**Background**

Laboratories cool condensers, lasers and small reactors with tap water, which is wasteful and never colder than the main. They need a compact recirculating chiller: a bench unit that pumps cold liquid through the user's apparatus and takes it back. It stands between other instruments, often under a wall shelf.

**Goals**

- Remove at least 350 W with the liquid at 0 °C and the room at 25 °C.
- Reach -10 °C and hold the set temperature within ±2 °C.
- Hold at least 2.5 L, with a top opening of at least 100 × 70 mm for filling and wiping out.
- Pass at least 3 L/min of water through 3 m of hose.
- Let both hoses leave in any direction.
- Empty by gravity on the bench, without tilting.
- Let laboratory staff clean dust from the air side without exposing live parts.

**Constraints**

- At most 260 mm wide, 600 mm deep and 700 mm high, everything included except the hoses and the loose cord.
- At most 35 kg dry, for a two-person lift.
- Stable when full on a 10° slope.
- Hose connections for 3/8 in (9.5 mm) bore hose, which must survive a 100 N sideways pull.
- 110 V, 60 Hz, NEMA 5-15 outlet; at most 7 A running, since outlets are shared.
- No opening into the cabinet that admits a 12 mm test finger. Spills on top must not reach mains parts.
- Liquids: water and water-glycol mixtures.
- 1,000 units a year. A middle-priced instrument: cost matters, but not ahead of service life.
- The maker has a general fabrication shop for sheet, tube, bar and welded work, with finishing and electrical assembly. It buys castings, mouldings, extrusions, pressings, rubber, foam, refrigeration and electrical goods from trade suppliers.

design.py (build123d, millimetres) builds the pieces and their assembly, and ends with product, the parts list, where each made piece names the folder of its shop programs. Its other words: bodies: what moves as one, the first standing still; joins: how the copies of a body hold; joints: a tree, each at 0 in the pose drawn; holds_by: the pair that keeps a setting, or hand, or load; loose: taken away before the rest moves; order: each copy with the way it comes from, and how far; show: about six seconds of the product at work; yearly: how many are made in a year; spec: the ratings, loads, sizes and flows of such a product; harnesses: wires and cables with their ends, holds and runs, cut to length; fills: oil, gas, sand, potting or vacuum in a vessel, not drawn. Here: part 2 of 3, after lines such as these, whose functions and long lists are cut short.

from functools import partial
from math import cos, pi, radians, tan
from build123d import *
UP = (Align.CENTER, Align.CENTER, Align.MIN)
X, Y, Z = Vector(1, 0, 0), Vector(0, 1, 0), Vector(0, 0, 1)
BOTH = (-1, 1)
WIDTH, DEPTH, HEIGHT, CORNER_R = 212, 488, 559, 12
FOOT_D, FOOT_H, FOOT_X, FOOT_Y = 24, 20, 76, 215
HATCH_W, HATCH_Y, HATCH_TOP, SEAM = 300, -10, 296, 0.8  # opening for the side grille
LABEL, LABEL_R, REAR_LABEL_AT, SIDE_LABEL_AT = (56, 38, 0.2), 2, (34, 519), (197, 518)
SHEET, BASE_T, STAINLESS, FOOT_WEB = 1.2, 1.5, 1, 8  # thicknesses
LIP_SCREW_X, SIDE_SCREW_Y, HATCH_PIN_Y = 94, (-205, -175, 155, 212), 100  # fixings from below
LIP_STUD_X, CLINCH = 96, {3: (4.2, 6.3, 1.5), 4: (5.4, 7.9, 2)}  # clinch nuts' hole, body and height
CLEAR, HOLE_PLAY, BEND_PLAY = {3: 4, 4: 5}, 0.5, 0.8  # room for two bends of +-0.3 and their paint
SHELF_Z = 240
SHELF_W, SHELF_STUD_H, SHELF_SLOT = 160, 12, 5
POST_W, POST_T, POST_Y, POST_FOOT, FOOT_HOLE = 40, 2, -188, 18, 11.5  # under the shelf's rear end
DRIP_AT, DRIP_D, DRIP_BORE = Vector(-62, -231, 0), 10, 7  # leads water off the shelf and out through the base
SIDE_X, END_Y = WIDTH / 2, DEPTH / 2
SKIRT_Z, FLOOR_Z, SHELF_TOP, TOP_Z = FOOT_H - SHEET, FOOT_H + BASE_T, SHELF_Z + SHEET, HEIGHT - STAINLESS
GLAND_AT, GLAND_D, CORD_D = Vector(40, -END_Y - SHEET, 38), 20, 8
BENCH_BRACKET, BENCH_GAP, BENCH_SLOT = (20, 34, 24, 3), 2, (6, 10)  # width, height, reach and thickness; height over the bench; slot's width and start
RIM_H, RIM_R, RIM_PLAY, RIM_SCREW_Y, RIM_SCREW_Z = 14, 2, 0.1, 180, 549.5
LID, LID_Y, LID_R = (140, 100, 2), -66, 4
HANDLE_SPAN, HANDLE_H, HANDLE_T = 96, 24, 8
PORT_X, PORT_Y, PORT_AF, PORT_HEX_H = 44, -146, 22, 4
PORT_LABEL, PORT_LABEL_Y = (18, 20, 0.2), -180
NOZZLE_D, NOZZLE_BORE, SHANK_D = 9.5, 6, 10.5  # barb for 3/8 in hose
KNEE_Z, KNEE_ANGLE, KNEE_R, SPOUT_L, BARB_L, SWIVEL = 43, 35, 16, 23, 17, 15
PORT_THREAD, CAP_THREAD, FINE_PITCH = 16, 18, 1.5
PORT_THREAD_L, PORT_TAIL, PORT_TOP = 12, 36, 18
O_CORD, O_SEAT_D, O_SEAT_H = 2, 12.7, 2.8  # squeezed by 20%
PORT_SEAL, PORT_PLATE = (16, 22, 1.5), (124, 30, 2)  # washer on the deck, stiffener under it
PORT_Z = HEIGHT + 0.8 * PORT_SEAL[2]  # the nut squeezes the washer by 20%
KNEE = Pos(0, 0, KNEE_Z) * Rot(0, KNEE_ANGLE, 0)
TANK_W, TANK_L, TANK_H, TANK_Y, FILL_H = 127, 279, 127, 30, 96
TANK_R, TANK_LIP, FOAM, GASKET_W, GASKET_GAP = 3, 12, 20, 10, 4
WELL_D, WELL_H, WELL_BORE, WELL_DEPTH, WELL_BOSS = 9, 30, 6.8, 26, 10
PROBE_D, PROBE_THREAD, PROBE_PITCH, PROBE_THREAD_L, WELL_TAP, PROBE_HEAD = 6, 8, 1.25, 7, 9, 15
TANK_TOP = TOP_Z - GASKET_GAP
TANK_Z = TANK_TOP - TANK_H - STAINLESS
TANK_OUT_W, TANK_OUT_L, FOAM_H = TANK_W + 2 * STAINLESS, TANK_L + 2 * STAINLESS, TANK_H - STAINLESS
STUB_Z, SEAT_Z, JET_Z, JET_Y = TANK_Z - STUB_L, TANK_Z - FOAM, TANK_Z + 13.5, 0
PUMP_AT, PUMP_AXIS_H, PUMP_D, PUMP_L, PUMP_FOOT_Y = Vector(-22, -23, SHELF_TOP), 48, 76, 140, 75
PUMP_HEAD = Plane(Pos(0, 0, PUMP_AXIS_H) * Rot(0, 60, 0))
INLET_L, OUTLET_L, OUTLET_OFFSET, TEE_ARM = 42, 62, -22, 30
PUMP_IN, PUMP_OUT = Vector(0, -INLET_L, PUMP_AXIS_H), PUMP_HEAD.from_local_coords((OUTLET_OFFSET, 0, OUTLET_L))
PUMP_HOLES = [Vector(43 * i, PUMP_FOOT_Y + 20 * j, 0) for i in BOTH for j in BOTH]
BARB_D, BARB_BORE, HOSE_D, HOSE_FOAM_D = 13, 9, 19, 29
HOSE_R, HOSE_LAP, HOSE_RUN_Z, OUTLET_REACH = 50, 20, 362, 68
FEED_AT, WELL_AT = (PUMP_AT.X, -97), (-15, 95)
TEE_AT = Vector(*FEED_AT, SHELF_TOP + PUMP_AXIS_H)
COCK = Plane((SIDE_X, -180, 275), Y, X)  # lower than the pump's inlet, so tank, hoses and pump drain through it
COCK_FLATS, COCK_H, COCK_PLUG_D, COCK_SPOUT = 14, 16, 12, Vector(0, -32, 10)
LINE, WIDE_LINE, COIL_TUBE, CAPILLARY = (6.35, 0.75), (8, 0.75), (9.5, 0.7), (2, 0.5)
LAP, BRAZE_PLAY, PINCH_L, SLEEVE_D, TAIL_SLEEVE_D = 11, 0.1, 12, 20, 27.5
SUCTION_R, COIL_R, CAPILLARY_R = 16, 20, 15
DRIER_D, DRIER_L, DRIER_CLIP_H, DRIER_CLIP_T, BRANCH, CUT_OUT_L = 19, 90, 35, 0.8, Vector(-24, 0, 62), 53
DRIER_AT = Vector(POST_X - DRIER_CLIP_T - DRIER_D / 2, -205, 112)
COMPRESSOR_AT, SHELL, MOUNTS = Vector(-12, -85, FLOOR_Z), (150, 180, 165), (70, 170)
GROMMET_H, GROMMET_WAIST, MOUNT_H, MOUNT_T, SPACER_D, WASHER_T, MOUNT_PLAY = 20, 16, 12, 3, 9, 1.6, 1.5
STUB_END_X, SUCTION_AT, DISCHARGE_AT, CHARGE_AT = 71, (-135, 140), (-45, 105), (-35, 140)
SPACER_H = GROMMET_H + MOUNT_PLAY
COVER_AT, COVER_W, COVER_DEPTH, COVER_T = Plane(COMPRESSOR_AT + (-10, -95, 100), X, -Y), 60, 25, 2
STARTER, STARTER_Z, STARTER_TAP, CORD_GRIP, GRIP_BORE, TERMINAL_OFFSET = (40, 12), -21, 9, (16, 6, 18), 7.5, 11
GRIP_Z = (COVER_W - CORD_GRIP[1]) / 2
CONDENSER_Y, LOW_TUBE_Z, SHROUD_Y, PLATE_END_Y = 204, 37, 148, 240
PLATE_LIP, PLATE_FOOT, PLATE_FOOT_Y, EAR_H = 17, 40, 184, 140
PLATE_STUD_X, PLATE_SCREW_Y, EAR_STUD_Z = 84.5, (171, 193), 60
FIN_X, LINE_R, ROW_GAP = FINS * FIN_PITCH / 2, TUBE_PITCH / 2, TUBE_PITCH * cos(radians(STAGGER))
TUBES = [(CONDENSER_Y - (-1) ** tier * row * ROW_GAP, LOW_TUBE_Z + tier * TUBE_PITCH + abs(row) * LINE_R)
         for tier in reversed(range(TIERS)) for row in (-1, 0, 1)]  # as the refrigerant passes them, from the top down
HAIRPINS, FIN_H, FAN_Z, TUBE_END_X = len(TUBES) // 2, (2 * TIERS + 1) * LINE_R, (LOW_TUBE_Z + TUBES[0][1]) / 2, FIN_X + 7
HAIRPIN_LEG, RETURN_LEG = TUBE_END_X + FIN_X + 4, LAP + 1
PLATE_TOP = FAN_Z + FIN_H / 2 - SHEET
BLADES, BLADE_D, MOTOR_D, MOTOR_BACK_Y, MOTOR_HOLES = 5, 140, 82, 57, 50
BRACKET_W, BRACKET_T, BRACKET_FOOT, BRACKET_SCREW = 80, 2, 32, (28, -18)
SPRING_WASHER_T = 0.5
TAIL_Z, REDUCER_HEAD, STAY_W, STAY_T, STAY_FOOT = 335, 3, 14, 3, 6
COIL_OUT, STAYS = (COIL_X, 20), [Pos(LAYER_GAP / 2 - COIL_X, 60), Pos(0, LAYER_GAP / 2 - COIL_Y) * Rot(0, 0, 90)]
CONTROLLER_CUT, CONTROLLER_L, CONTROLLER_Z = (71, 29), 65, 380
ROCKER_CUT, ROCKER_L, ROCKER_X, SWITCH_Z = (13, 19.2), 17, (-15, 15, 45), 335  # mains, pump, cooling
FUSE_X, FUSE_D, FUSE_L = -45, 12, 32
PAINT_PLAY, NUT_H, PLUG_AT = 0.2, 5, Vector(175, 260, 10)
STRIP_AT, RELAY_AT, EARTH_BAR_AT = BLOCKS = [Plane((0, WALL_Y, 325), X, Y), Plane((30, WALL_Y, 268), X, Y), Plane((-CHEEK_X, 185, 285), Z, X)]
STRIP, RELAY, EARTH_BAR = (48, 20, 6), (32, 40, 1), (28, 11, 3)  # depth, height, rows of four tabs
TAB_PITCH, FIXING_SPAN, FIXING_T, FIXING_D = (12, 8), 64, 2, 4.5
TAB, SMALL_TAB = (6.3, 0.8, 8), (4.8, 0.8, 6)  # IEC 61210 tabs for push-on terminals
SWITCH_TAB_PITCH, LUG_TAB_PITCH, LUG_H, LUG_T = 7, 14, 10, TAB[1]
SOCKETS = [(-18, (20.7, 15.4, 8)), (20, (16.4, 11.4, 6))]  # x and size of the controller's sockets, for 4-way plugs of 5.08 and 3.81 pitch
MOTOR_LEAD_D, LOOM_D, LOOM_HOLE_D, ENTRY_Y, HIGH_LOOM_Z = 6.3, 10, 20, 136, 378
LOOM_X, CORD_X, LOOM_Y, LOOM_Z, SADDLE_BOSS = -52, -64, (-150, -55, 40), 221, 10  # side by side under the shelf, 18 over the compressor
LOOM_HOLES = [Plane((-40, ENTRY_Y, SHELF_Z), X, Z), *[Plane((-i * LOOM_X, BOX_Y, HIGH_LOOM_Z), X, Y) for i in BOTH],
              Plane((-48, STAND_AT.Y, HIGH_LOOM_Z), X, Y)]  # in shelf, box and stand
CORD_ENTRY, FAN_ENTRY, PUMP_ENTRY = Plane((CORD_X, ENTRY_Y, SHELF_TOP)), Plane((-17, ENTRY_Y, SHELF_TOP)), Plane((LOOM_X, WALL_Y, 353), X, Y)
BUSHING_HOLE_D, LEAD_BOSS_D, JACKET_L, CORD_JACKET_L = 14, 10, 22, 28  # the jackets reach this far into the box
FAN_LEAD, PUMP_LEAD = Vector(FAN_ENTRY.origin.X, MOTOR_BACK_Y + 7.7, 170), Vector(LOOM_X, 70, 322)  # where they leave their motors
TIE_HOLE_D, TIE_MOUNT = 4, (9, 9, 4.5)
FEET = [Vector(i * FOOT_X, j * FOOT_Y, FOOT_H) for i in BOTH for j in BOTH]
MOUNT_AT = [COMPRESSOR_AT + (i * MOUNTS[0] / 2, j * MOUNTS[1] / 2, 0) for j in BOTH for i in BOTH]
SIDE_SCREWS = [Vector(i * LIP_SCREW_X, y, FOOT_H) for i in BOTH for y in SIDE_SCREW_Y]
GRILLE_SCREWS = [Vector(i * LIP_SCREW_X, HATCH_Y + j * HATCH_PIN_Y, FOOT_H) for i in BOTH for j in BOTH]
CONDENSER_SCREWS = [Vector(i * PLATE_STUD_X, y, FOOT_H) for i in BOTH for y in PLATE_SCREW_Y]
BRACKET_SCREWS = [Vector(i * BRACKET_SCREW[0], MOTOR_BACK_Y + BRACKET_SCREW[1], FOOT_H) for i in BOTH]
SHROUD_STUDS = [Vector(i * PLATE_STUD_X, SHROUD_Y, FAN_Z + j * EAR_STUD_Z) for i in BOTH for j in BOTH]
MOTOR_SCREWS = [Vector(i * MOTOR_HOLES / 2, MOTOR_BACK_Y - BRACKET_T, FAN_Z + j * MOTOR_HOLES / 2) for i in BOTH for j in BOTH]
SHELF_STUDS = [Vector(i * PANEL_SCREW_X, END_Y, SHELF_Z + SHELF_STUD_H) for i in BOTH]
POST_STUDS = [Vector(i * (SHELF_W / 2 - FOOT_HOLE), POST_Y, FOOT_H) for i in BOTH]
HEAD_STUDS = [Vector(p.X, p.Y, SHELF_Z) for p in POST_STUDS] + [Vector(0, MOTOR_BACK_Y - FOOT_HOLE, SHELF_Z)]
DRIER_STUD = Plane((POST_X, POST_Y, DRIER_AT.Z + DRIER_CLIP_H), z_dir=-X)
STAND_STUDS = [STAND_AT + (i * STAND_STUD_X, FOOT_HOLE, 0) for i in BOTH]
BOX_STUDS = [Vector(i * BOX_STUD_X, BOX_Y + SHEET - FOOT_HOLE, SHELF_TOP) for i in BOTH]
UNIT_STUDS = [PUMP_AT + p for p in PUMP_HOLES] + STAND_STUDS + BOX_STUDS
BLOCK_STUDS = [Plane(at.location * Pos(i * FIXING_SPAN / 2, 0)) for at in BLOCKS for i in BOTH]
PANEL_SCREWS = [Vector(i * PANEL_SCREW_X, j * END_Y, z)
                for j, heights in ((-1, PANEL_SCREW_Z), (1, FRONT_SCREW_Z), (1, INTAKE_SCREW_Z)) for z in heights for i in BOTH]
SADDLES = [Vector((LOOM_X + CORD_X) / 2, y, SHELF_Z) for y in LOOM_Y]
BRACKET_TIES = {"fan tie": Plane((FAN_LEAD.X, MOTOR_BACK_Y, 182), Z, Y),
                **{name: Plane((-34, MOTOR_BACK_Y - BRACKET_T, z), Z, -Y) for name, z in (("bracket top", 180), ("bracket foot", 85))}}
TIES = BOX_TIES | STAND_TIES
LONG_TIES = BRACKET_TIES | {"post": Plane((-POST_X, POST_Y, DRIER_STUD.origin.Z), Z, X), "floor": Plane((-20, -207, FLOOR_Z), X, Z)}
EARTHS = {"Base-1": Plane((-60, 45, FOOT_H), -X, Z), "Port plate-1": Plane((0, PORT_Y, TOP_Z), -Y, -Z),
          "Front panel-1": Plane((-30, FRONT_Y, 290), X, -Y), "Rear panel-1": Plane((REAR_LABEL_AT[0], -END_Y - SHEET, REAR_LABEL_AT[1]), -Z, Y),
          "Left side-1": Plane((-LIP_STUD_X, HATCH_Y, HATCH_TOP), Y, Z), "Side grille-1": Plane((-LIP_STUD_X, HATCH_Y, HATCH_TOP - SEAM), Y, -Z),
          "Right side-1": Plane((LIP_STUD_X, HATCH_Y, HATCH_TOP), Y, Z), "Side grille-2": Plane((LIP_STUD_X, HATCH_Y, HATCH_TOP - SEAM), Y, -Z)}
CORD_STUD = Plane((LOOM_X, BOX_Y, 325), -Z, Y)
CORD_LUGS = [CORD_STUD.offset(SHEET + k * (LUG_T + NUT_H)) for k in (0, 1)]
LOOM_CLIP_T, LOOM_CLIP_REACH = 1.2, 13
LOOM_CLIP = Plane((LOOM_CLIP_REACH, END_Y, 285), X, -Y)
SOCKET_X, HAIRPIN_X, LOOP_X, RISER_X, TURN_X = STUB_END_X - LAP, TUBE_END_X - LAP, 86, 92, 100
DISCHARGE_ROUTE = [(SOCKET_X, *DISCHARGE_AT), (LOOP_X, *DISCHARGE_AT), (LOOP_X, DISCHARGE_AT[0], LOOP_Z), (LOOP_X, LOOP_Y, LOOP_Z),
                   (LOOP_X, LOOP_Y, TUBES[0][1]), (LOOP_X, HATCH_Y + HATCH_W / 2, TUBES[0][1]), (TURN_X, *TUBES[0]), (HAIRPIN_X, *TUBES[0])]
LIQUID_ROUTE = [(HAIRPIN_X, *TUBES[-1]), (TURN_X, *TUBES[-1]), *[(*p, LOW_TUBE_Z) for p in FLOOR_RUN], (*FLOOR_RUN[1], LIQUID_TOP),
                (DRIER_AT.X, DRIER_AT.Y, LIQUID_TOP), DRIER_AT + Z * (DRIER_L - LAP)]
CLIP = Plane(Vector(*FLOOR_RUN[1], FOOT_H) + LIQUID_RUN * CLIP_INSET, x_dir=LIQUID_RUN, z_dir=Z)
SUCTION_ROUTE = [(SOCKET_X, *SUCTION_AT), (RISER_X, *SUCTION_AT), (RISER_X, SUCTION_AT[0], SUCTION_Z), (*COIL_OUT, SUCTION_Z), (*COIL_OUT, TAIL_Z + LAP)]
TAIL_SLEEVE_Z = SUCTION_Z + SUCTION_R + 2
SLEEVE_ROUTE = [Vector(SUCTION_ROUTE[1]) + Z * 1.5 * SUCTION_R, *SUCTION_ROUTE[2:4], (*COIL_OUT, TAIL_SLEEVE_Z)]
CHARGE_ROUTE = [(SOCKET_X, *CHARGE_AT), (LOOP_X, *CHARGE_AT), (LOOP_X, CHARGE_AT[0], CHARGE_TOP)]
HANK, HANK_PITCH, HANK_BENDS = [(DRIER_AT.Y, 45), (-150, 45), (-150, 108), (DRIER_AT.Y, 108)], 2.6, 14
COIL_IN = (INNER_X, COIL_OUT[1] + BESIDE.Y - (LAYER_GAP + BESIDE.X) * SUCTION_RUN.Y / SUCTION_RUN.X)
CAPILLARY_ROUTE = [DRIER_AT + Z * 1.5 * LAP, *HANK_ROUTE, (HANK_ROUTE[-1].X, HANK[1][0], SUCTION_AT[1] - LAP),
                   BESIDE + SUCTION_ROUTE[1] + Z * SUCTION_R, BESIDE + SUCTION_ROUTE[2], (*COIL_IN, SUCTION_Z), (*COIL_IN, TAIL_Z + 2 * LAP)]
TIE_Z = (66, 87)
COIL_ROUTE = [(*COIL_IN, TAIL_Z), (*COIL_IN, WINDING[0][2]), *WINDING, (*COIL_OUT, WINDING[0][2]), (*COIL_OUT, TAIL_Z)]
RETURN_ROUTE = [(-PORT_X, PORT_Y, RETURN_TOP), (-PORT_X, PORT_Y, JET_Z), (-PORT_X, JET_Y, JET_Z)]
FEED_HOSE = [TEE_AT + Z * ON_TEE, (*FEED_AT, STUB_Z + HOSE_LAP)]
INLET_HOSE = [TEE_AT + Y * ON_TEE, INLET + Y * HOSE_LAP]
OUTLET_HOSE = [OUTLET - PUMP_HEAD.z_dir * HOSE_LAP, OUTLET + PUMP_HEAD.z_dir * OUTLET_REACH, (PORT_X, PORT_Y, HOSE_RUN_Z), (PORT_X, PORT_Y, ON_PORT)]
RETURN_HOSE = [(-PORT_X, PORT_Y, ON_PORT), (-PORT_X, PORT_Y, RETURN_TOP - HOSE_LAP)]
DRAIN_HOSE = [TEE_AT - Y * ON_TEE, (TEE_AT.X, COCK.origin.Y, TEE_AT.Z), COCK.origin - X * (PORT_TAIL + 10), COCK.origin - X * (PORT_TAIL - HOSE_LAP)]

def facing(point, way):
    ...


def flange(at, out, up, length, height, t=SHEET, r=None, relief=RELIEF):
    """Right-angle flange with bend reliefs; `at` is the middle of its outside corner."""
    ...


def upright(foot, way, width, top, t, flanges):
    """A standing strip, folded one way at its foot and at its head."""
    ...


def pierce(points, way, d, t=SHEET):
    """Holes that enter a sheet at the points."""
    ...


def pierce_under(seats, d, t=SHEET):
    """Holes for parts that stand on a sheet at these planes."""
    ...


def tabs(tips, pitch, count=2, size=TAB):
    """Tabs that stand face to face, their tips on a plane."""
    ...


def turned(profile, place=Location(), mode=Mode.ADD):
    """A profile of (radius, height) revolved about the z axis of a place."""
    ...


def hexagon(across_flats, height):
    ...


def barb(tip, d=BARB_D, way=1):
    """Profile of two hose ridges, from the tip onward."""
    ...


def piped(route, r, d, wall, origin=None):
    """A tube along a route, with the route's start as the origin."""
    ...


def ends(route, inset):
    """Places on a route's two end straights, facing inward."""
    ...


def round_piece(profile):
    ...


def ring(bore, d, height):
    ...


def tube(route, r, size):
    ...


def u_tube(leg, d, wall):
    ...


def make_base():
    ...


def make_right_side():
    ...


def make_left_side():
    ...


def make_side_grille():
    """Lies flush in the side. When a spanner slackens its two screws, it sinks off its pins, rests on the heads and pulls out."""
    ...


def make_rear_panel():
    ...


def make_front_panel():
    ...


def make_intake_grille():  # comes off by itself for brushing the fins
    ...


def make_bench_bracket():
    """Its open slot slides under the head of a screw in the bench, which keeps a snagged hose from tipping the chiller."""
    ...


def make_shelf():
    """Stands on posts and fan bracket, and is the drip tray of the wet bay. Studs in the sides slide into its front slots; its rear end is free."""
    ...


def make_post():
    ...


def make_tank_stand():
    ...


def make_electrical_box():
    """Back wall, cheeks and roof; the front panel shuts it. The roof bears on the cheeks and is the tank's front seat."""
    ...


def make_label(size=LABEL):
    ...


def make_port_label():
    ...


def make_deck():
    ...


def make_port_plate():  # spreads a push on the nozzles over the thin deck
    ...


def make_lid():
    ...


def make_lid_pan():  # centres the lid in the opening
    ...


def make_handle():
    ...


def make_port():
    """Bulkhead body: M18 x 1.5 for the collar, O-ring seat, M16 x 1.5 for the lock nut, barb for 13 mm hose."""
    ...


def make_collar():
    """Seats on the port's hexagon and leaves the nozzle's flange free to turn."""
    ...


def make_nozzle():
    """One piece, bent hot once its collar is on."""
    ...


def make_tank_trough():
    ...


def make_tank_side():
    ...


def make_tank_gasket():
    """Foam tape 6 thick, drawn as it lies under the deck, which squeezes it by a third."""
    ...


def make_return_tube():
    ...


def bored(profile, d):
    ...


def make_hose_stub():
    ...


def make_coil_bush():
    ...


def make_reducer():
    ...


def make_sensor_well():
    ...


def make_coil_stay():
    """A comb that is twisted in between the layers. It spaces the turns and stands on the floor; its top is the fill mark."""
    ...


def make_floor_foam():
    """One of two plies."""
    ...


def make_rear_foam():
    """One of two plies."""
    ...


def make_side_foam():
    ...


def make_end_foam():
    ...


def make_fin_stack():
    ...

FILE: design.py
def make_right_end_plate():
    depth = PLATE_END_Y - SHROUD_Y
    with BuildPart() as plate:
        with Locations((FIN_X, SHROUD_Y, FLOOR_Z)):
            Box(SHEET, depth, PLATE_TOP - FLOOR_Z, align=Align.MIN)
        with Locations((FIN_X, PLATE_FOOT_Y + PLATE_FOOT / 2, FLOOR_Z)):
            Box(SHEET, depth, 5, align=Align.MIN, mode=Mode.SUBTRACT)  # clears the foot's screw
        flange((FIN_X, PLATE_FOOT_Y, FLOOR_Z), -Z, X, PLATE_FOOT, PLATE_LIP)
        flange((FIN_X, SHROUD_Y, FAN_Z), -Y, X, EAR_H, PLATE_LIP)
        pierce([(FIN_X, y, z) for y, z in TUBES], X, WIDE_LINE[0])
        pierce([p + Z * BASE_T for p in CONDENSER_SCREWS], Z, CLINCH[4][0])
        pierce(SHROUD_STUDS, Y, 4)
    return plate.part


def make_left_end_plate():
    return mirror(make_right_end_plate(), Plane.YZ)


def make_shroud():
    width, height = 2 * (FIN_X + SHEET), FIN_H + 2 * SHEET + 1
    with BuildPart() as shroud:
        with BuildSketch(Plane.XZ):
            Rectangle(width, height)
            Rectangle(2 * (FIN_X + PLATE_LIP), EAR_H)
            Circle(BLADE_D / 2 + 3, mode=Mode.SUBTRACT)
            with GridLocations(2 * PLATE_STUD_X, 2 * EAR_STUD_Z, 2, 2):
                Circle(CLEAR[4] / 2, mode=Mode.SUBTRACT)
        extrude(amount=SHEET)
        flange((0, -SHEET, height / 2), Z, Y, width, PLATE_END_Y - SHROUD_Y)
    return shroud.part


def make_fan_bracket():
    with BuildPart() as bracket:
        upright(Vector(0, MOTOR_BACK_Y, FLOOR_Z), -Y, BRACKET_W, SHELF_Z, BRACKET_T, (BRACKET_FOOT, POST_FOOT))
        pierce(HEAD_STUDS, -Z, CLEAR[4], BRACKET_T)
        pierce(MOTOR_SCREWS, Y, CLEAR[4], BRACKET_T)
        pierce_under(BRACKET_TIES.values(), TIE_HOLE_D, BRACKET_T)
        pierce([p + Z * BASE_T for p in BRACKET_SCREWS], Z, CLINCH[4][0], BRACKET_T)
    return bracket.part


def make_hairpin():
    return u_tube(HAIRPIN_LEG, *WIDE_LINE)


def make_return_bend():
    return u_tube(RETURN_LEG, *LINE)


def make_discharge_line():
    return tube(DISCHARGE_ROUTE, LINE_R, LINE)


def make_liquid_line():
    return tube(LIQUID_ROUTE, LINE_R, LINE)


def make_capillary():
    return tube(CAPILLARY_ROUTE, CAPILLARY_R, CAPILLARY)


def make_evaporator():
    return tube(COIL_ROUTE, COIL_R, COIL_TUBE)


def make_suction_line():
    return tube(SUCTION_ROUTE, SUCTION_R, WIDE_LINE)


def make_charging_tube():
    # Its end, pinched shut after charging, is flattened on the bender
    (d, wall), tip = LINE, Vector(CHARGE_ROUTE[-1])
    flat = Plane(tip - CHARGE_ROUTE[0] - Z * PINCH_L)
    with BuildPart() as piece:
        piped([*CHARGE_ROUTE[:-1], tip - Z * (PINCH_L + 1.2 * d)], LINE_R, d, wall)
        with BuildSketch(flat.offset(-1.2 * d)):
            Circle(d / 2)
        with BuildSketch(flat) as pinch:
            SlotOverall(pi * (d - wall) / 2 + wall, 2 * wall, rotation=90)
        loft()
        extrude(pinch.sketch, PINCH_L)
    return piece.part


# ---- Bought units and standard parts, drawn by their outsides

COVER = Plane(Pos(-COMPRESSOR_AT) * COVER_AT.location)
STARTER_TABS = Plane((0, STARTER_Z + STARTER[1] / 2 + TAB[2], TERMINAL_OFFSET), Z, Y).location


def make_compressor():  # standard 170 x 70 mounting pattern
    width, length, height = SHELL
    with BuildPart() as unit:
        with BuildSketch(Plane.XY.offset(MOUNT_H + MOUNT_T)):
            SlotOverall(length, width, rotation=90)
        extrude(amount=height)
        fillet(unit.edges().filter_by(Plane.XY), 55)
        with BuildSketch(Plane.XY.offset(100)):
            SlotOverall(length + 4, width + 4, rotation=90)
        extrude(amount=6)
        with BuildSketch(Plane.XY.offset(MOUNT_H)):
            RectangleRounded(MOUNTS[0] + 30, MOUNTS[1] + 30, 15)
            with GridLocations(*MOUNTS, 2, 2):
                Circle(GROMMET_WAIST / 2, mode=Mode.SUBTRACT)
        extrude(amount=MOUNT_T)
        with BuildSketch(COVER):
            Rectangle(COVER_W, COVER_W)
        extrude(amount=-COVER_DEPTH)
        with Locations(COVER.location * Pos(0, STARTER_Z)):
            Box(*STARTER, COVER_DEPTH - COVER_T, align=UP)
        pierce([COVER.from_local_coords((0, STARTER_Z, COVER_DEPTH - COVER_T))], Y, 4, STARTER_TAP)
        tabs(COVER.location * STARTER_TABS, TAB_PITCH[1], 3)
        with Locations(COVER.location * Pos(0, GRIP_Z)):
            Box(*CORD_GRIP, align=UP)  # drawn shut, without its two screws
        pierce([COVER.from_local_coords((0, COVER_W / 2, TERMINAL_OFFSET))], -Z, GRIP_BORE, CORD_GRIP[1])
        for (y, z), (d, wall) in ((SUCTION_AT, WIDE_LINE), (DISCHARGE_AT, LINE), (CHARGE_AT, LINE)):
            r = (d + BRAZE_PLAY) / 2
            turned([(r, 0), (r + 1, 0), (r + 1, 30), (0, 30), (0, LAP + 3), (r - wall, LAP + 3), (r - wall, LAP), (r, LAP)],
                   facing(Vector(STUB_END_X, y, z) - COMPRESSOR_AT, -X))
    return unit.part


def make_terminal_cover():
    with BuildPart() as cover:
        Box(COVER_W, COVER_W, COVER_DEPTH, align=UP)
        offset(amount=-COVER_T, openings=cover.faces().sort_by(Axis.Z)[0])
        with Locations((0, GRIP_Z)):
            Box(*[size + HOLE_PLAY for size in CORD_GRIP], align=UP, mode=Mode.SUBTRACT)
        with Locations((0, STARTER_Z)):
            Hole(FIXING_D / 2)
    return cover.part


def make_grommet():
    bore, waist, top = (SPACER_D + MOUNT_PLAY) / 2, GROMMET_WAIST / 2, MOUNT_H + MOUNT_T
    return round_piece([(bore, 0), (13, 0), (13, MOUNT_H), (waist, MOUNT_H), (waist, top), (waist + 1.5, top), (waist, GROMMET_H), (bore, GROMMET_H)])


def make_drier():
    r, small, large, top = DRIER_D / 2, (CAPILLARY[0] + BRAZE_PLAY) / 2, (LINE[0] + BRAZE_PLAY) / 2, DRIER_L
    inside = [(small, 0), (small, LAP), (r - 1, 2 * LAP), (r - 1, top - 2 * LAP), (large, top - LAP), (large, top)]
    with BuildPart() as drier:
        turned([(0, 0), *[(x + 1, z) for x, z in inside], (0, top)])
        with Locations(facing(BRANCH, X)):
            Cylinder(large + 1, -BRANCH.X, align=UP)
            Cylinder(large, -BRANCH.X, align=UP, mode=Mode.SUBTRACT)
        turned([(0, 0), *inside, (0, top)], mode=Mode.SUBTRACT)
    return drier.part


def make_pressure_switch():
    r, bore = LINE[0] / 2, LINE[0] / 2 - LINE[1]
    with BuildPart() as switch:
        turned([(bore, -LAP), (r, -LAP), (r, 25), (9, 25), (9, CUT_OUT_L), (0, CUT_OUT_L), (0, 28), (bore, 28)])
        tabs(Plane.XY.offset(CUT_OUT_L + TAB[2]), TAB_PITCH[1])
    return switch.part


def make_drier_clip():
    r = DRIER_D / 2
    with BuildPart() as clip:
        with BuildSketch():
            Circle(r + DRIER_CLIP_T)
            with Locations((r, 0)):
                Rectangle(DRIER_CLIP_T, POST_Y - DRIER_AT.Y + 6, align=Align.MIN)
            Circle(r, mode=Mode.SUBTRACT)
        extrude(amount=6, both=True)
        pierce([(r, POST_Y - DRIER_AT.Y, 0)], X, FIXING_D)
    return clip.part


def make_cable_tie():
    r = CAPILLARY[0] / 2
    with BuildPart() as tie:
        with BuildSketch():
            with Locations((DRIER_AT.X - r, POST_Y - POST_W / 2)):
                bundle = Rectangle(SHELF_W / 2 - DRIER_AT.X + r, HANK[1][0] + r - POST_Y + POST_W / 2, align=Align.MIN)
            offset(amount=1)
            add(bundle, mode=Mode.SUBTRACT)
        extrude(amount=1.8, both=True)
    return tie.part


def make_tube_clip():
    axis_h = LOW_TUBE_Z - FLOOR_Z
    with BuildPart() as clip:
        with BuildSketch(Plane.YZ):
            Rectangle(9, axis_h + 3, align=(Align.CENTER, Align.MIN))
            with Locations((0, axis_h)):
                Circle(LINE[0] / 2, mode=Mode.SUBTRACT)
                Rectangle(LINE[0] - 0.8, 4, align=(Align.CENTER, Align.MIN), mode=Mode.SUBTRACT)
        extrude(amount=6, both=True)
        Cylinder(2, 10, align=UP, mode=Mode.SUBTRACT)
    return clip.part


def make_fan_motor():
    with BuildPart() as motor:
        turned([(0, 0), (MOTOR_D / 2, 0), (MOTOR_D / 2, 48), (18, 64), (3.05, 64), (3.05, 30), (0, 30)])
        with GridLocations(MOTOR_HOLES, MOTOR_HOLES, 2, 2):
            Cylinder(2, 10, align=UP, mode=Mode.SUBTRACT)
        with Locations(facing((FAN_LEAD.X, FAN_Z - FAN_LEAD.Z, FAN_LEAD.Y - MOTOR_BACK_Y), Y)):
            Cylinder(LEAD_BOSS_D / 2, 8, align=UP)
    return motor.part


def make_fan_blade():
    middle = SHROUD_Y - MOTOR_BACK_Y
    with BuildPart() as fan:
        with Locations([Rot(0, 0, 360 / BLADES * k) * Pos(BLADE_D / 4 + 6, 0, middle) * Rot(28, 0, 0) for k in range(BLADES)]):
            Box(BLADE_D / 2, 40, 1)
        Cylinder(BLADE_D / 2, 2 * middle, align=UP, mode=Mode.INTERSECT)
        turned([(0, 30), (3, 30), (3, middle - 11), (20, middle - 11), (20, middle + 11), (0, middle + 11)])
    return fan.part


def make_pump():
    r, bore = PUMP_D / 2, BARB_BORE / 2
    axis = facing(Z * PUMP_AXIS_H, -Y)
    with BuildPart() as pump:
        turned([(0, -PUMP_L), (r - 6, -PUMP_L), (r, 6 - PUMP_L), (r, 10), (r - 6, 16), (0, 16)], axis)
        with Locations((0, PUMP_FOOT_Y, 0)):
            Box(100, 60, FIXING_T, align=UP)
            Box(40, 60, 20, align=UP)
        pierce(PUMP_HOLES, Z, FIXING_D, FIXING_T)
        with Locations(facing(PUMP_LEAD - PUMP_AT, -Z)):
            Cylinder(LEAD_BOSS_D / 2, 20, align=UP)
        for tip, way, length in ((PUMP_IN, Y, INLET_L), (PUMP_OUT, -PUMP_HEAD.z_dir, OUTLET_L)):
            turned([(0, 0), *barb(0), (BARB_D / 2, length), (0, length)], facing(tip, way))
            pierce([tip], way, 2 * bore, length)
        with Locations(axis):
            Cylinder(r - 8, 14, mode=Mode.SUBTRACT)  # impeller chamber
    return pump.part


def make_hose_tee():
    with BuildPart() as tee:
        Box(*[BARB_D + 2] * 3)
        for way in (Y, -Y, Z):
            turned([(0, 0), *barb(0), (BARB_D / 2, TEE_ARM), (0, TEE_ARM)], facing(way * TEE_ARM, -way))
        pierce([-Y * TEE_ARM], Y, BARB_BORE + 0.5, 2 * TEE_ARM)
        pierce([(0, 0, 0)], Z, BARB_BORE, TEE_ARM)
    return tee.part


def make_drain_cock():
    shank, spout = PORT_THREAD / 2, -COCK_SPOUT.Y
    with BuildPart() as body:
        turned([(0, -PORT_TAIL), *barb(-PORT_TAIL), (BARB_D / 2, -PORT_THREAD_L), (shank, -PORT_THREAD_L), (shank, 0), (0, 0)])
        Box(COCK_FLATS, 2 * PORT_THREAD, 2 * PORT_TAIL, mode=Mode.INTERSECT)
        turned([(0, 0), (12, 0), (12, 2), (10, 2), (10, COCK_H), (0, COCK_H)])
        turned([(0, 0), *barb(0, NOZZLE_D), (NOZZLE_D / 2, spout), (0, spout)], facing(COCK_SPOUT, Y))  # barb for 3/8 in hose
        pierce([COCK_SPOUT], Y, NOZZLE_BORE, spout)
        pierce([-Z * PORT_TAIL], Z, BARB_BORE, PORT_TAIL + COCK_H)
        pierce([Z * 2], Z, COCK_PLUG_D, COCK_H)
    return body.part


def make_cock_lever():
    """The cock's hollow plug and its lever; with the lever up, its port faces the spout."""
    r = COCK_PLUG_D / 2 - 0.02
    with BuildPart() as plug:
        with BuildSketch(Plane.XY.offset(COCK_H)):
            Circle(r + 1)
            SlotCenterPoint((8, 0), (16, 0), 7)
        extrude(amount=6)
        turned([(BARB_BORE / 2, 2), (r, 2), (r, COCK_H), (0, COCK_H), (0, COCK_H - 2), (BARB_BORE / 2, COCK_H - 2)])
        pierce([Z * COCK_SPOUT.Z], -X, NOZZLE_BORE, r)
    return plug.part


def make_drip_tube():
    r, length = DRIP_D / 2, SHELF_TOP - FOOT_H + 4
    return bored([(r, -length), (r, 0), (r + 2.5, 0), (r + 2.5, 0.5)], DRIP_BORE)


def make_hose(route):
    bare = [place.position for place in ends(route, HOSE_LAP)]
    with BuildPart() as hose:
        piped([bare[0], *route[1:-1], bare[1]], HOSE_R, HOSE_FOAM_D, (HOSE_FOAM_D - BARB_D) / 2, route[0])
        for place in ends(route, 0):
            add(Pos(-Vector(route[0])) * place * ring(BARB_D, HOSE_D, HOSE_LAP))
    return hose.part


def make_hose_clamp():
    r = HOSE_D / 2 - 0.2 * (HOSE_D - BARB_D) / 2  # shut, it squeezes the hose's wall by 20%
    with BuildPart() as clamp:
        Cylinder(r + 0.7, 6)
        with Locations((r + 3.4, 0)):
            Box(5.6, 11, 6)
            Cylinder(2.5, 17, rotation=(90, 0, 0))
        Hole(r)
    return clamp.part


def make_controller():
    width, height = CONTROLLER_CUT
    with BuildPart() as unit:
        Box(width + 5, height + 5, 5, align=UP)
        with Locations((-9, 0, 5)):
            Box(46, 20, 1, mode=Mode.SUBTRACT)  # display
        with Locations((26, 0, 5)), GridLocations(10, 12, 2, 2):
            Box(7, 8, 2)  # keys
        with Locations((0, 0, -CONTROLLER_L)):
            Box(width - 0.4, height - 0.4, CONTROLLER_L, align=UP)
        with BuildSketch(Plane.XY.offset(-SHEET)):
            Rectangle(width + 1.2, 10)
        extrude(amount=-8, taper=6)  # spring clips
        for x, size in SOCKETS:
            with Locations((-x, 0, -CONTROLLER_L)):
                Box(*size, align=UP, mode=Mode.SUBTRACT)
    return unit.part


def make_rocker():
    with BuildPart() as switch:
        for z, size in ((-11, (19, 12.7, 11)), (0, (21, 15, 2)), (2, (16.6, 10, 3))):
            with Locations((0, 0, z)):
                Box(*size, align=UP)
        tabs(Plane.YX.offset(ROCKER_L), SWITCH_TAB_PITCH, size=SMALL_TAB)
    return switch.part


def make_fuse_holder():
    back = SMALL_TAB[2] - FUSE_L
    with BuildPart() as holder:
        turned([(0, back), (5, back), (5, -12), (FUSE_D / 2, -12), (FUSE_D / 2, 0), (8, 0), (8, 3), (6, 3), (6, 9), (0, 9)])
        tabs(Plane(-Z * FUSE_L, X, -Z), SWITCH_TAB_PITCH, size=SMALL_TAB)
    return holder.part


def make_tab_block(depth, height, rows):
    """Terminal strip, relay or earth bar: a body with two fixing ears and 6.3 mm tabs on top."""
    with BuildPart() as block:
        Box(FIXING_SPAN + 12, 14, FIXING_T, align=UP)
        Box(FIXING_SPAN - 14, depth, height - TAB[2], align=UP)
        with GridLocations(*TAB_PITCH, 4, rows):
            Box(*TAB[:2], height, align=UP)
        with GridLocations(FIXING_SPAN, 0, 2, 1):
            Hole(FIXING_D / 2)
    return block.part


def make_loom_grommet():
    r = LOOM_HOLE_D / 2
    return round_piece([(r - 2, -2), (r, -2), (r + 1.5, 0), (r, 0), (r, SHEET), (r + 2.5, SHEET), (r + 2.5, SHEET + 2), (r - 2, SHEET + 2)])


def snap_shank(hole_d, t):
    """Profile of a barbed shank that snaps into a sheet under z = 0, from its tip upward."""
    r = hole_d / 2
    return [(0, -t - 3), (r - 0.6, -t - 3), (r + 0.4, -t), (r - 0.1, -t), (r - 0.1, 0)]


def make_bushing(cable_d):
    """Strain relief whose halves close on the jacket once the terminals have passed its hole; drawn shut"""
    rim = BUSHING_HOLE_D / 2 + 1.5
    with BuildPart() as bushing:
        turned([*snap_shank(BUSHING_HOLE_D, SHEET), (rim, 0), (rim, 4), (0, 4)])
        Hole(cable_d / 2)
    return bushing.part


def make_tie_mount(t):
    with BuildPart() as mount:
        Box(*TIE_MOUNT, align=UP)
        with Locations((0, 0, TIE_MOUNT[2] / 2)):
            Box(4, TIE_MOUNT[1], 2, mode=Mode.SUBTRACT)  # for a 3.6 tie
        turned([*snap_shank(TIE_HOLE_D, t), (0, 0)])
    return mount.part


def make_wire_saddle():
    """Loom and cord each snap into a seat of their own."""
    height, pitch = SHELF_Z - LOOM_Z, LOOM_X - CORD_X
    with BuildPart() as saddle:
        with BuildSketch(Plane.XZ):
            with Locations((0, height - 2)):
                RectangleRounded(pitch + LOOM_D + 3, 2 * (height - 2 - SADDLE_BOSS), 3)
            for i, d in zip(BOTH, (CORD_D, LOOM_D)):
                with Locations((i * pitch / 2, height)):
                    Circle(d / 2, mode=Mode.SUBTRACT)
                    Rectangle(0.7 * d, d, align=(Align.CENTER, Align.MIN), mode=Mode.SUBTRACT)
        extrude(amount=4, both=True)
        add(ring(4, 9, SADDLE_BOSS))
    return saddle.part


def make_loom_clip():
    r = LOOM_D / 2 + LOOM_CLIP_T
    with BuildPart() as clip:
        with BuildSketch(Plane.XZ):
            with Locations((-LOOM_CLIP_REACH, 0)):
                Rectangle(LOOM_CLIP_REACH + 5, LOOM_CLIP_T, align=Align.MIN)
            with Locations((-LOOM_CLIP_REACH, r)):
                Circle(r)
                Circle(LOOM_D / 2, mode=Mode.SUBTRACT)
        extrude(amount=5, both=True)
        Hole(FIXING_D / 2)
    return clip.part


def make_earth_lug():
    """Stays under its nut when a panel comes off; the leads latch onto its two tabs."""
    with BuildPart() as lug:
        Cylinder(4.5, LUG_T, align=UP)
        Box(LUG_TAB_PITCH, TAB[0], LUG_T, align=UP)
        tabs(Plane(Z * LUG_H, Y, Z), LUG_TAB_PITCH, size=(*TAB[:2], LUG_H))
        Hole(2.15)
    return lug.part


def make_gland():
    with BuildPart() as gland:
        hexagon(24, 3.5)
        turned([(0, -8), (GLAND_D / 2, -8), (GLAND_D / 2, 5.5), (13, 5.5), (13, 22), (9.5, 28), (0, 28)])
        Hole(CORD_D / 2)
    return gland.part


def make_plug():  # NEMA 5-15P
    with BuildPart() as plug:
        Box(26, 36, 2 * PLUG_AT.Z, align=(Align.CENTER, Align.MIN, Align.CENTER))
        fillet(plug.edges(), 4)
        with Locations((0, 44, -4)), GridLocations(12.7, 0, 2, 1):
            Box(1.5, 16, 6.3)
        with Locations(facing((0, 32, 7), Y)):
            Cylinder(2.4, 24, align=UP)
    return plug.part


def make_foot():
    r = FOOT_D / 2
    return round_piece([(2.1, 0), (r, 0), (r - 1, 2 - FOOT_H), (r - 3, -FOOT_H), (5.5, -FOOT_H), (5.5, -FOOT_WEB), (2.1, -FOOT_WEB)])


def make_screw(d, length):
    head_d, head_h = {3: (5.6, 2.4), 4: (8, 3.1)}[d]
    with BuildPart() as screw:
        Cylinder(head_d / 2, head_h, align=UP)
        fillet(screw.edges().sort_by(Axis.Z)[-1], head_h / 2)
        with Locations((0, 0, -length)):
            Cylinder(d / 2, length, align=UP)
        with Locations([Pos(0, 0, head_h) * Rot(0, 0, a) for a in (0, 90)]):
            Box(d, d / 5, head_h, mode=Mode.SUBTRACT)
    return screw.part


def make_hex_screw(d, length, across_flats, head_h):
    with BuildPart() as screw:
        hexagon(across_flats, head_h)
        with Locations((0, 0, -length)):
            Cylinder(d / 2, length, align=UP)
    return screw.part


def make_sensor():
    reach = WELL_BOSS + WELL_DEPTH - 1
    with BuildPart() as probe:
        add(make_hex_screw(PROBE_THREAD, PROBE_THREAD_L, 12, 5))
        with Locations((0, 0, -reach)):
            Cylinder(PROBE_D / 2, reach + PROBE_HEAD, align=UP)
    return probe.part


def make_stud(d, length):
    return round_piece([(0, 0), (d / 2, 0), (d / 2, length - 0.5), (d / 2 - 0.5, length), (0, length)])


def make_nut(d, across_flats, height):
    with BuildPart() as nut:
        hexagon(across_flats, height)
        Hole(d / 2)
    return nut.part


def make_clinch_nut(d):
    shank, body, height = CLINCH[d]
    return bored([(shank / 2, -0.9), (shank / 2, 0), (body / 2, 0), (body / 2, height)], d)


def make_o_ring():
    with BuildPart() as seal:
        Torus((NOZZLE_D + O_CORD) / 2, O_CORD / 2)
    return seal.part


def on_front(x, z):
    return Plane((x, END_Y + SHEET, z), x_dir=-X, z_dir=Y).location


def inward(stud):
    return -Y if stud.Y > 0 else Y


def across(k, x, way):
    """Where a U-bend lies that joins the condenser's tube k to the next."""
    a, b = (Vector(x, *at) for at in TUBES[k:k + 2])
    return Plane((a + b) / 2, way, way.cross(b - a)).location


PORTS = [Pos(i * PORT_X, PORT_Y, PORT_Z) for i in BOTH]  # return, outlet
TANK = Pos(0, TANK_Y, TANK_Z)
HOSES = [(FEED_HOSE, 0), (OUTLET_HOSE, 0), (RETURN_HOSE, 0), (DRAIN_HOSE, 180), (INLET_HOSE, 90)]  # and how their clamps are turned
LUGS = {name: at.offset({"Base-1": BASE_T, "Port plate-1": PORT_PLATE[2]}.get(name, SHEET)) for name, at in EARTHS.items()}
CUT_OUT = facing(DRIER_AT + BRANCH, -X)
FAN_SCREWS = [facing(p, -Y) for p in MOTOR_SCREWS] + [facing(p, -Z) for p in BRACKET_SCREWS]
RIM_SCREWS = [facing((i * SIDE_X, j * RIM_SCREW_Y, RIM_SCREW_Z), X * i) for i in BOTH for j in BOTH]
MOUTHS = [(place * Rot(0, 0, SWIVEL) * KNEE * Pos(0, 0, SPOUT_L - 2)).position for place in PORTS]

if __name__ == "__main__":
    short_screw, screw, long_screw, rim_screw = make_screw(4, 6), make_screw(4, 8), make_screw(4, 12), make_screw(3, 5)
    clinch_nut, rim_nut, spring_washer, saddle = make_clinch_nut(4), make_clinch_nut(3), ring(4.3, 9, SPRING_WASHER_T), make_wire_saddle()
    stud, pin, mount_stud = make_stud(4, 10), make_stud(4, 8), make_stud(6, 35)
    nut, mount_nut, port_nut = make_nut(4, 7, NUT_H), make_nut(6, 10, 7), make_nut(PORT_THREAD, 22, 5)
    grommet, spacer, washer, lug, clamp = make_grommet(), ring(6.4, SPACER_D, SPACER_H), ring(6.4, 18, WASHER_T), make_earth_lug(), make_hose_clamp()
    grille, label, port, collar, o_ring = make_side_grille(), make_label(), make_port(), make_collar(), make_o_ring()
    tank_side, bush, side_foam, post, nozzle = make_tank_side(), make_coil_bush(), make_side_foam(), make_post(), make_nozzle()
    hairpin, return_bend = make_hairpin(), make_return_bend()
    halves = [Rot(0, 0, 180), Rot(0, 0, 0)]
    assembly = Compound(children=[
        Location() * make_base(),  # Base-1
        Location() * make_left_side(),  # Left side-1
        Location() * make_right_side(),  # Right side-1
        *[Pos(0, HATCH_Y) * half * Pos(SIDE_X, 0) * grille for half in halves],  # Side grille
        Pos(0, -END_Y) * make_rear_panel(),  # Rear panel-1
        Pos(0, END_Y) * make_front_panel(),  # Front panel-1
        Pos(0, END_Y) * make_intake_grille(),  # Intake grille-1
        Pos(0, 0, SHELF_Z) * make_shelf(),  # Shelf-1

        *[Pos(0, POST_Y, FLOOR_Z) * half * Pos(SHELF_W / 2, 0) * post for half in halves],  # Post
        Location() * make_tank_stand(),  # Tank stand-1
        Location() * make_electrical_box(),  # Electrical box-1
        Pos(DRIP_AT + Z * SHELF_TOP) * make_drip_tube(),  # Drip tube-1
        *[Pos(i * PORT_X, PORT_LABEL_Y, HEIGHT) * make_port_label() for i in BOTH],  # Port label
        Pos(REAR_LABEL_AT[0], -END_Y - SHEET, REAR_LABEL_AT[1]) * Rot(90, 0, 0) * label,  # Label-1
        Plane((-SIDE_X, *SIDE_LABEL_AT), x_dir=-Y, z_dir=-X).location * label,  # Label-2
        *[Pos(p) * make_foot() for p in FEET],  # Foot
        Pos(0, 0, TOP_Z) * make_deck(),  # Deck-1
        Pos(0, PORT_Y, TOP_Z - PORT_PLATE[2]) * make_port_plate(),  # Port plate-1
        Pos(0, LID_Y, HEIGHT) * make_lid(),  # Lid-1
        Pos(0, LID_Y, HEIGHT) * Rot(180, 0, 0) * make_lid_pan(),  # Lid pan-1
        Pos(0, LID_Y, HEIGHT + LID[2]) * make_handle(),  # Handle-1
        *[place * port for place in PORTS],  # Port
        *[place * collar for place in PORTS],  # Collar
        *[place * Rot(0, 0, SWIVEL) * nozzle for place in PORTS],  # Nozzle
        *[place * Pos(0, 0, PORT_TOP - O_SEAT_H + O_CORD / 2) * o_ring for place in PORTS],  # O-ring
        *[Pos(i * PORT_X, PORT_Y, HEIGHT) * ring(*PORT_SEAL) for i in BOTH],  # Port seal
        *[facing((i * PORT_X, PORT_Y, TOP_Z - PORT_PLATE[2]), -Z) * port_nut for i in BOTH],  # Port nut
        COCK.location * make_drain_cock(),  # Drain cock-1
        COCK.location * make_cock_lever(),  # Cock lever-1
        COCK.location * Rot(180, 0, 30) * Pos(0, 0, SHEET) * port_nut,  # Drain nut-1
        Pos(0, TANK_Y, TANK_TOP) * make_tank_gasket(),  # Tank gasket-1
        TANK * make_tank_trough(),  # Tank trough-1
        *[TANK * half * Pos(TANK_W / 2, 0) * tank_side for half in halves],  # Tank side
        Pos(*FEED_AT, TANK_Z) * make_hose_stub(),  # Hose stub-1
        Pos(RETURN_ROUTE[0]) * make_return_tube(),  # Return tube-1
        *[Pos(*p, TANK_Z) * bush for p in (COIL_IN, COIL_OUT)],  # Coil bush
        Pos(*WELL_AT, TANK_Z) * make_sensor_well(),  # Sensor well-1
        facing((*WELL_AT, TANK_Z - WELL_BOSS), -Z) * make_sensor(),  # Sensor-1
        *[TANK * place * Pos(0, STAY_T / 2, STAINLESS) * Rot(90, 0, 0) * make_coil_stay() for place in STAYS],  # Coil stay
        *[TANK * Pos(0, 0, -z) * make_floor_foam() for z in (FOAM / 2, FOAM)],  # Floor foam
        *[TANK * half * Pos(TANK_OUT_W / 2, 0, FOAM_H / 2) * Plane.YZ.location * side_foam for half in halves],  # Side foam
        TANK * Pos(0, TANK_OUT_L / 2, FOAM_H / 2) * Rot(-90, 0, 0) * make_end_foam(),  # End foam-1
        *[TANK * Pos(0, -TANK_OUT_L / 2 - y, FOAM_H / 2) * Rot(90, 0, 0) * make_rear_foam() for y in (0, FOAM / 2)],  # Rear foam
        Pos(COMPRESSOR_AT) * make_compressor(),  # Compressor-1
        COVER_AT.location * make_terminal_cover(),  # Terminal cover-1
        COVER_AT.location * Pos(0, STARTER_Z, COVER_DEPTH) * screw,  # Cover screw-1
        *[Pos(p) * grommet for p in MOUNT_AT],  # Grommet
        *[Pos(p) * spacer for p in MOUNT_AT],  # Mount sleeve
        *[Pos(p - Z * BASE_T) * mount_stud for p in MOUNT_AT],  # Mount stud
        *[Pos(p + Z * SPACER_H) * washer for p in MOUNT_AT],  # Mount washer
        *[Pos(p + Z * (SPACER_H + WASHER_T)) * mount_nut for p in MOUNT_AT],  # Mount nut
        Pos(-FIN_X, CONDENSER_Y, FAN_Z) * Plane.YZ.location * make_fin_stack(),  # Fin stack-1
        Location() * make_left_end_plate(),  # Left end plate-1
        Location() * make_right_end_plate(),  # Right end plate-1
        *[across(k, TUBE_END_X - HAIRPIN_LEG, X) * hairpin for k in range(0, len(TUBES), 2)],  # Hairpin
        *[across(k, HAIRPIN_X + RETURN_LEG, -X) * return_bend for k in range(1, len(TUBES) - 1, 2)],  # Return bend
        Pos(0, SHROUD_Y, FAN_Z) * make_shroud(),  # Shroud-1
        Location() * make_fan_bracket(),  # Fan bracket-1
        Pos(0, MOTOR_BACK_Y, FAN_Z) * Rot(-90, 0, 0) * make_fan_motor(),  # Fan motor-1
        Pos(0, MOTOR_BACK_Y, FAN_Z) * Rot(-90, 0, 0) * make_fan_blade(),  # Fan blade-1
        Pos(DISCHARGE_ROUTE[0]) * make_discharge_line(),  # Discharge line-1
        Pos(LIQUID_ROUTE[0]) * make_liquid_line(),  # Liquid line-1
        CLIP.offset(BASE_T).location * make_tube_clip(),  # Tube clip-1
        Pos(DRIER_AT) * make_drier(),  # Drier-1
        CUT_OUT * make_pressure_switch(),  # Pressure switch-1
        Pos(DRIER_AT + Z * DRIER_CLIP_H) * make_drier_clip(),  # Drier clip-1
        DRIER_STUD.offset(-POST_T).location * stud,  # Drier stud-1
        DRIER_STUD.offset(DRIER_CLIP_T).location * nut,  # Drier nut-1
        *[Pos(0, 0, z) * make_cable_tie() for z in TIE_Z],  # Cable tie
        Pos(CAPILLARY_ROUTE[0]) * make_capillary(),  # Capillary-1
        Pos(*COIL_IN, TAIL_Z) * make_reducer(),  # Reducer-1
        Pos(COIL_ROUTE[0]) * make_evaporator(),  # Evaporator-1
        Pos(SUCTION_ROUTE[0]) * make_suction_line(),  # Suction line-1
        Pos(SLEEVE_ROUTE[0]) * tube(SLEEVE_ROUTE, SUCTION_R, (SLEEVE_D, (SLEEVE_D - WIDE_LINE[0]) / 2)),  # Suction sleeve-1
        *[Pos(*p, TAIL_SLEEVE_Z) * ring(COIL_TUBE[0], TAIL_SLEEVE_D, SEAT_Z - TAIL_SLEEVE_Z) for p in (COIL_IN, COIL_OUT)],  # Tail sleeve
        Pos(CHARGE_ROUTE[0]) * make_charging_tube(),  # Charging tube-1
        Pos(PUMP_AT) * make_pump(),  # Pump-1
        Pos(FEED_HOSE[0]) * make_hose(FEED_HOSE),  # Feed hose-1
        Pos(TEE_AT) * make_hose_tee(),  # Hose tee-1
        Pos(INLET_HOSE[0]) * tube(INLET_HOSE, HOSE_R, (HOSE_D, (HOSE_D - BARB_D) / 2)),  # Inlet hose-1
        Pos(OUTLET_HOSE[0]) * make_hose(OUTLET_HOSE),  # Outlet hose-1
        Pos(RETURN_HOSE[0]) * make_hose(RETURN_HOSE),  # Return hose-1
        Pos(DRAIN_HOSE[0]) * make_hose(DRAIN_HOSE),  # Drain hose-1
        *[place * Rot(0, 0, turn) * clamp for route, turn in HOSES for place in ends(route, 5)],  # Hose clamp
        on_front(0, CONTROLLER_Z) * make_controller(),  # Controller-1
        *[on_front(x, SWITCH_Z) * Rot(0, 0, 90) * make_rocker() for x in ROCKER_X],  # Rocker switch
        on_front(FUSE_X, SWITCH_Z) * make_fuse_holder(),  # Fuse holder-1
        facing((FUSE_X, END_Y, SWITCH_Z), -Y) * make_nut(FUSE_D, 15, 3),  # Fuse holder nut-1
        STRIP_AT.location * make_tab_block(*STRIP),  # Terminal strip-1
        RELAY_AT.location * make_tab_block(*RELAY),  # Relay-1
        EARTH_BAR_AT.location * make_tab_block(*EARTH_BAR),  # Earth bar-1
        *[at.location * stud for at in EARTHS.values()],  # Earth stud
        CORD_STUD.location * make_stud(4, 15),  # Cord stud-1
        *[at.location * lug for at in LUGS.values()],  # Earth lug
        *[at.offset(LUG_T).location * nut for at in [*LUGS.values(), *CORD_LUGS]],  # Earth nut
        *[at.location * make_loom_grommet() for at in LOOM_HOLES],  # Loom grommet
        *[Plane(p, X, -Z).location * saddle for p in SADDLES],  # Wire saddle
        *[at.location * make_tie_mount(SHEET) for at in TIES.values()],  # Tie mount
        *[at.location * make_tie_mount(POST_T) for at in LONG_TIES.values()],  # Long tie mount
        CORD_ENTRY.location * make_bushing(CORD_D),  # Cord bushing-1
        *[at.location * make_bushing(MOTOR_LEAD_D) for at in (FAN_ENTRY, PUMP_ENTRY)],  # Lead bushing
        LOOM_CLIP.location * make_loom_clip(),  # Loom clip-1
        LOOM_CLIP.offset(-SHEET).location * stud,  # Loom stud-1
        LOOM_CLIP.offset(LOOM_CLIP_T).location * nut,  # Loom nut-1
        Pos(GLAND_AT) * Rot(90, 0, 0) * make_gland(),  # Cable gland-1
        Pos(GLAND_AT + Y * SHEET) * Rot(-90, 0, 0) * make_nut(GLAND_D, 26, 6),  # Gland nut-1
        Pos(PLUG_AT) * make_plug(),  # Mains plug-1
        *[facing(p, inward(p)) * stud for p in SHELF_STUDS],  # Shelf stud
        *[facing(p + inward(p) * 2 * SHEET, inward(p)) * nut for p in SHELF_STUDS],  # Shelf nut
        *[Pos(p - Z * SHEET) * stud for p in UNIT_STUDS],  # Unit stud
        *[Pos(p + Z * (SHEET if p in STAND_STUDS + BOX_STUDS else FIXING_T)) * nut for p in UNIT_STUDS],  # Unit nut
        *[at.offset(-SHEET).location * stud for at in BLOCK_STUDS],  # Block stud
        *[at.offset(FIXING_T).location * nut for at in BLOCK_STUDS],  # Block nut
        *[Pos(p) * stud for p in POST_STUDS],  # Post stud
        *[Pos(p + Z * (BASE_T + POST_T)) * nut for p in POST_STUDS],  # Post nut
        *[facing(p + Z * SHEET, -Z) * stud for p in HEAD_STUDS + SADDLES],  # Hanging stud
        *[facing(p - Z * POST_T, -Z) * nut for p in HEAD_STUDS],  # Head nut
        *[facing(p, -Z) * short_screw for p in CONDENSER_SCREWS],  # Condenser screw
        *[Pos(p + Z * (BASE_T + SHEET)) * clinch_nut for p in CONDENSER_SCREWS],  # Condenser nut
        *[facing(p + Y * SHEET, -Y) * stud for p in SHROUD_STUDS],  # Shroud stud
        *[facing(p - Y * SHEET, -Y) * nut for p in SHROUD_STUDS],  # Shroud nut
        *[Pos(i * LIP_STUD_X, HATCH_Y + j * HATCH_PIN_Y, HATCH_TOP - SEAM - SHEET) * pin for i in BOTH for j in BOTH],  # Grille pin
        *[Pos(p + Z * BASE_T) * clinch_nut for p in FEET + SIDE_SCREWS + GRILLE_SCREWS],  # Base nut
        *[facing(p - Z * FOOT_WEB, -Z) * long_screw for p in FEET],  # Foot screw
        *[facing(p - Z * SHEET, -Z) * short_screw for p in SIDE_SCREWS],  # Side screw
        *[facing(p - Z * SHEET, -Z) * spring_washer for p in GRILLE_SCREWS],  # Grille washer
        *[facing(p - Z * (SHEET + SPRING_WASHER_T), -Z) * make_hex_screw(4, 12, 7, 2.8) for p in GRILLE_SCREWS],  # Grille screw
        facing(CLIP.origin, -Z) * make_screw(4, 10),  # Clip screw-1
        *[Pos(p + Z * (BASE_T + BRACKET_T)) * clinch_nut for p in BRACKET_SCREWS],  # Bracket nut
        *[place * spring_washer for place in FAN_SCREWS],  # Spring washer
        *[place * Pos(0, 0, SPRING_WASHER_T) * screw for place in FAN_SCREWS],  # Bracket screw
        *[facing(p + inward(p) * SHEET, inward(p)) * clinch_nut for p in PANEL_SCREWS],  # Panel nut
        *[facing(p - inward(p) * SHEET, -inward(p)) * short_screw for p in PANEL_SCREWS[2:]],  # Panel screw
        *[Pos(p.X, -END_Y - SHEET, BENCH_GAP) * make_bench_bracket() for p in PANEL_SCREWS[:2]],  # Bench bracket
        *[facing(p - Y * (SHEET + BENCH_BRACKET[3]), -Y) * screw for p in PANEL_SCREWS[:2]],  # Bench bracket screw
        *[place * facing(-Z * SHEET, -Z) * rim_nut for place in RIM_SCREWS],  # Rim nut
        *[place * Pos(0, 0, RIM_PLAY + STAINLESS) * rim_screw for place in RIM_SCREWS],  # Rim screw
        *[facing((i * HANDLE_SPAN / 2, LID_Y, HEIGHT - STAINLESS), -Z) * screw for i in BOTH],  # Lid screw
    ])


# Single wires are AWG16 of 600 V and 105 C, and the motors' own leads 1 mm2, so the 10 A fuse guards them all.
# Push-ons are fully insulated and latch, and each terminal takes one wire.

COMPRESSOR_A, FAN_A, PUMP_A, CONTROLLER_A, COIL_A = 4.8, 0.3, 0.31, 0.03, 0.03  # at 110 V
COOLING_A, CONTROL_A = COMPRESSOR_A + FAN_A, CONTROLLER_A + COIL_A
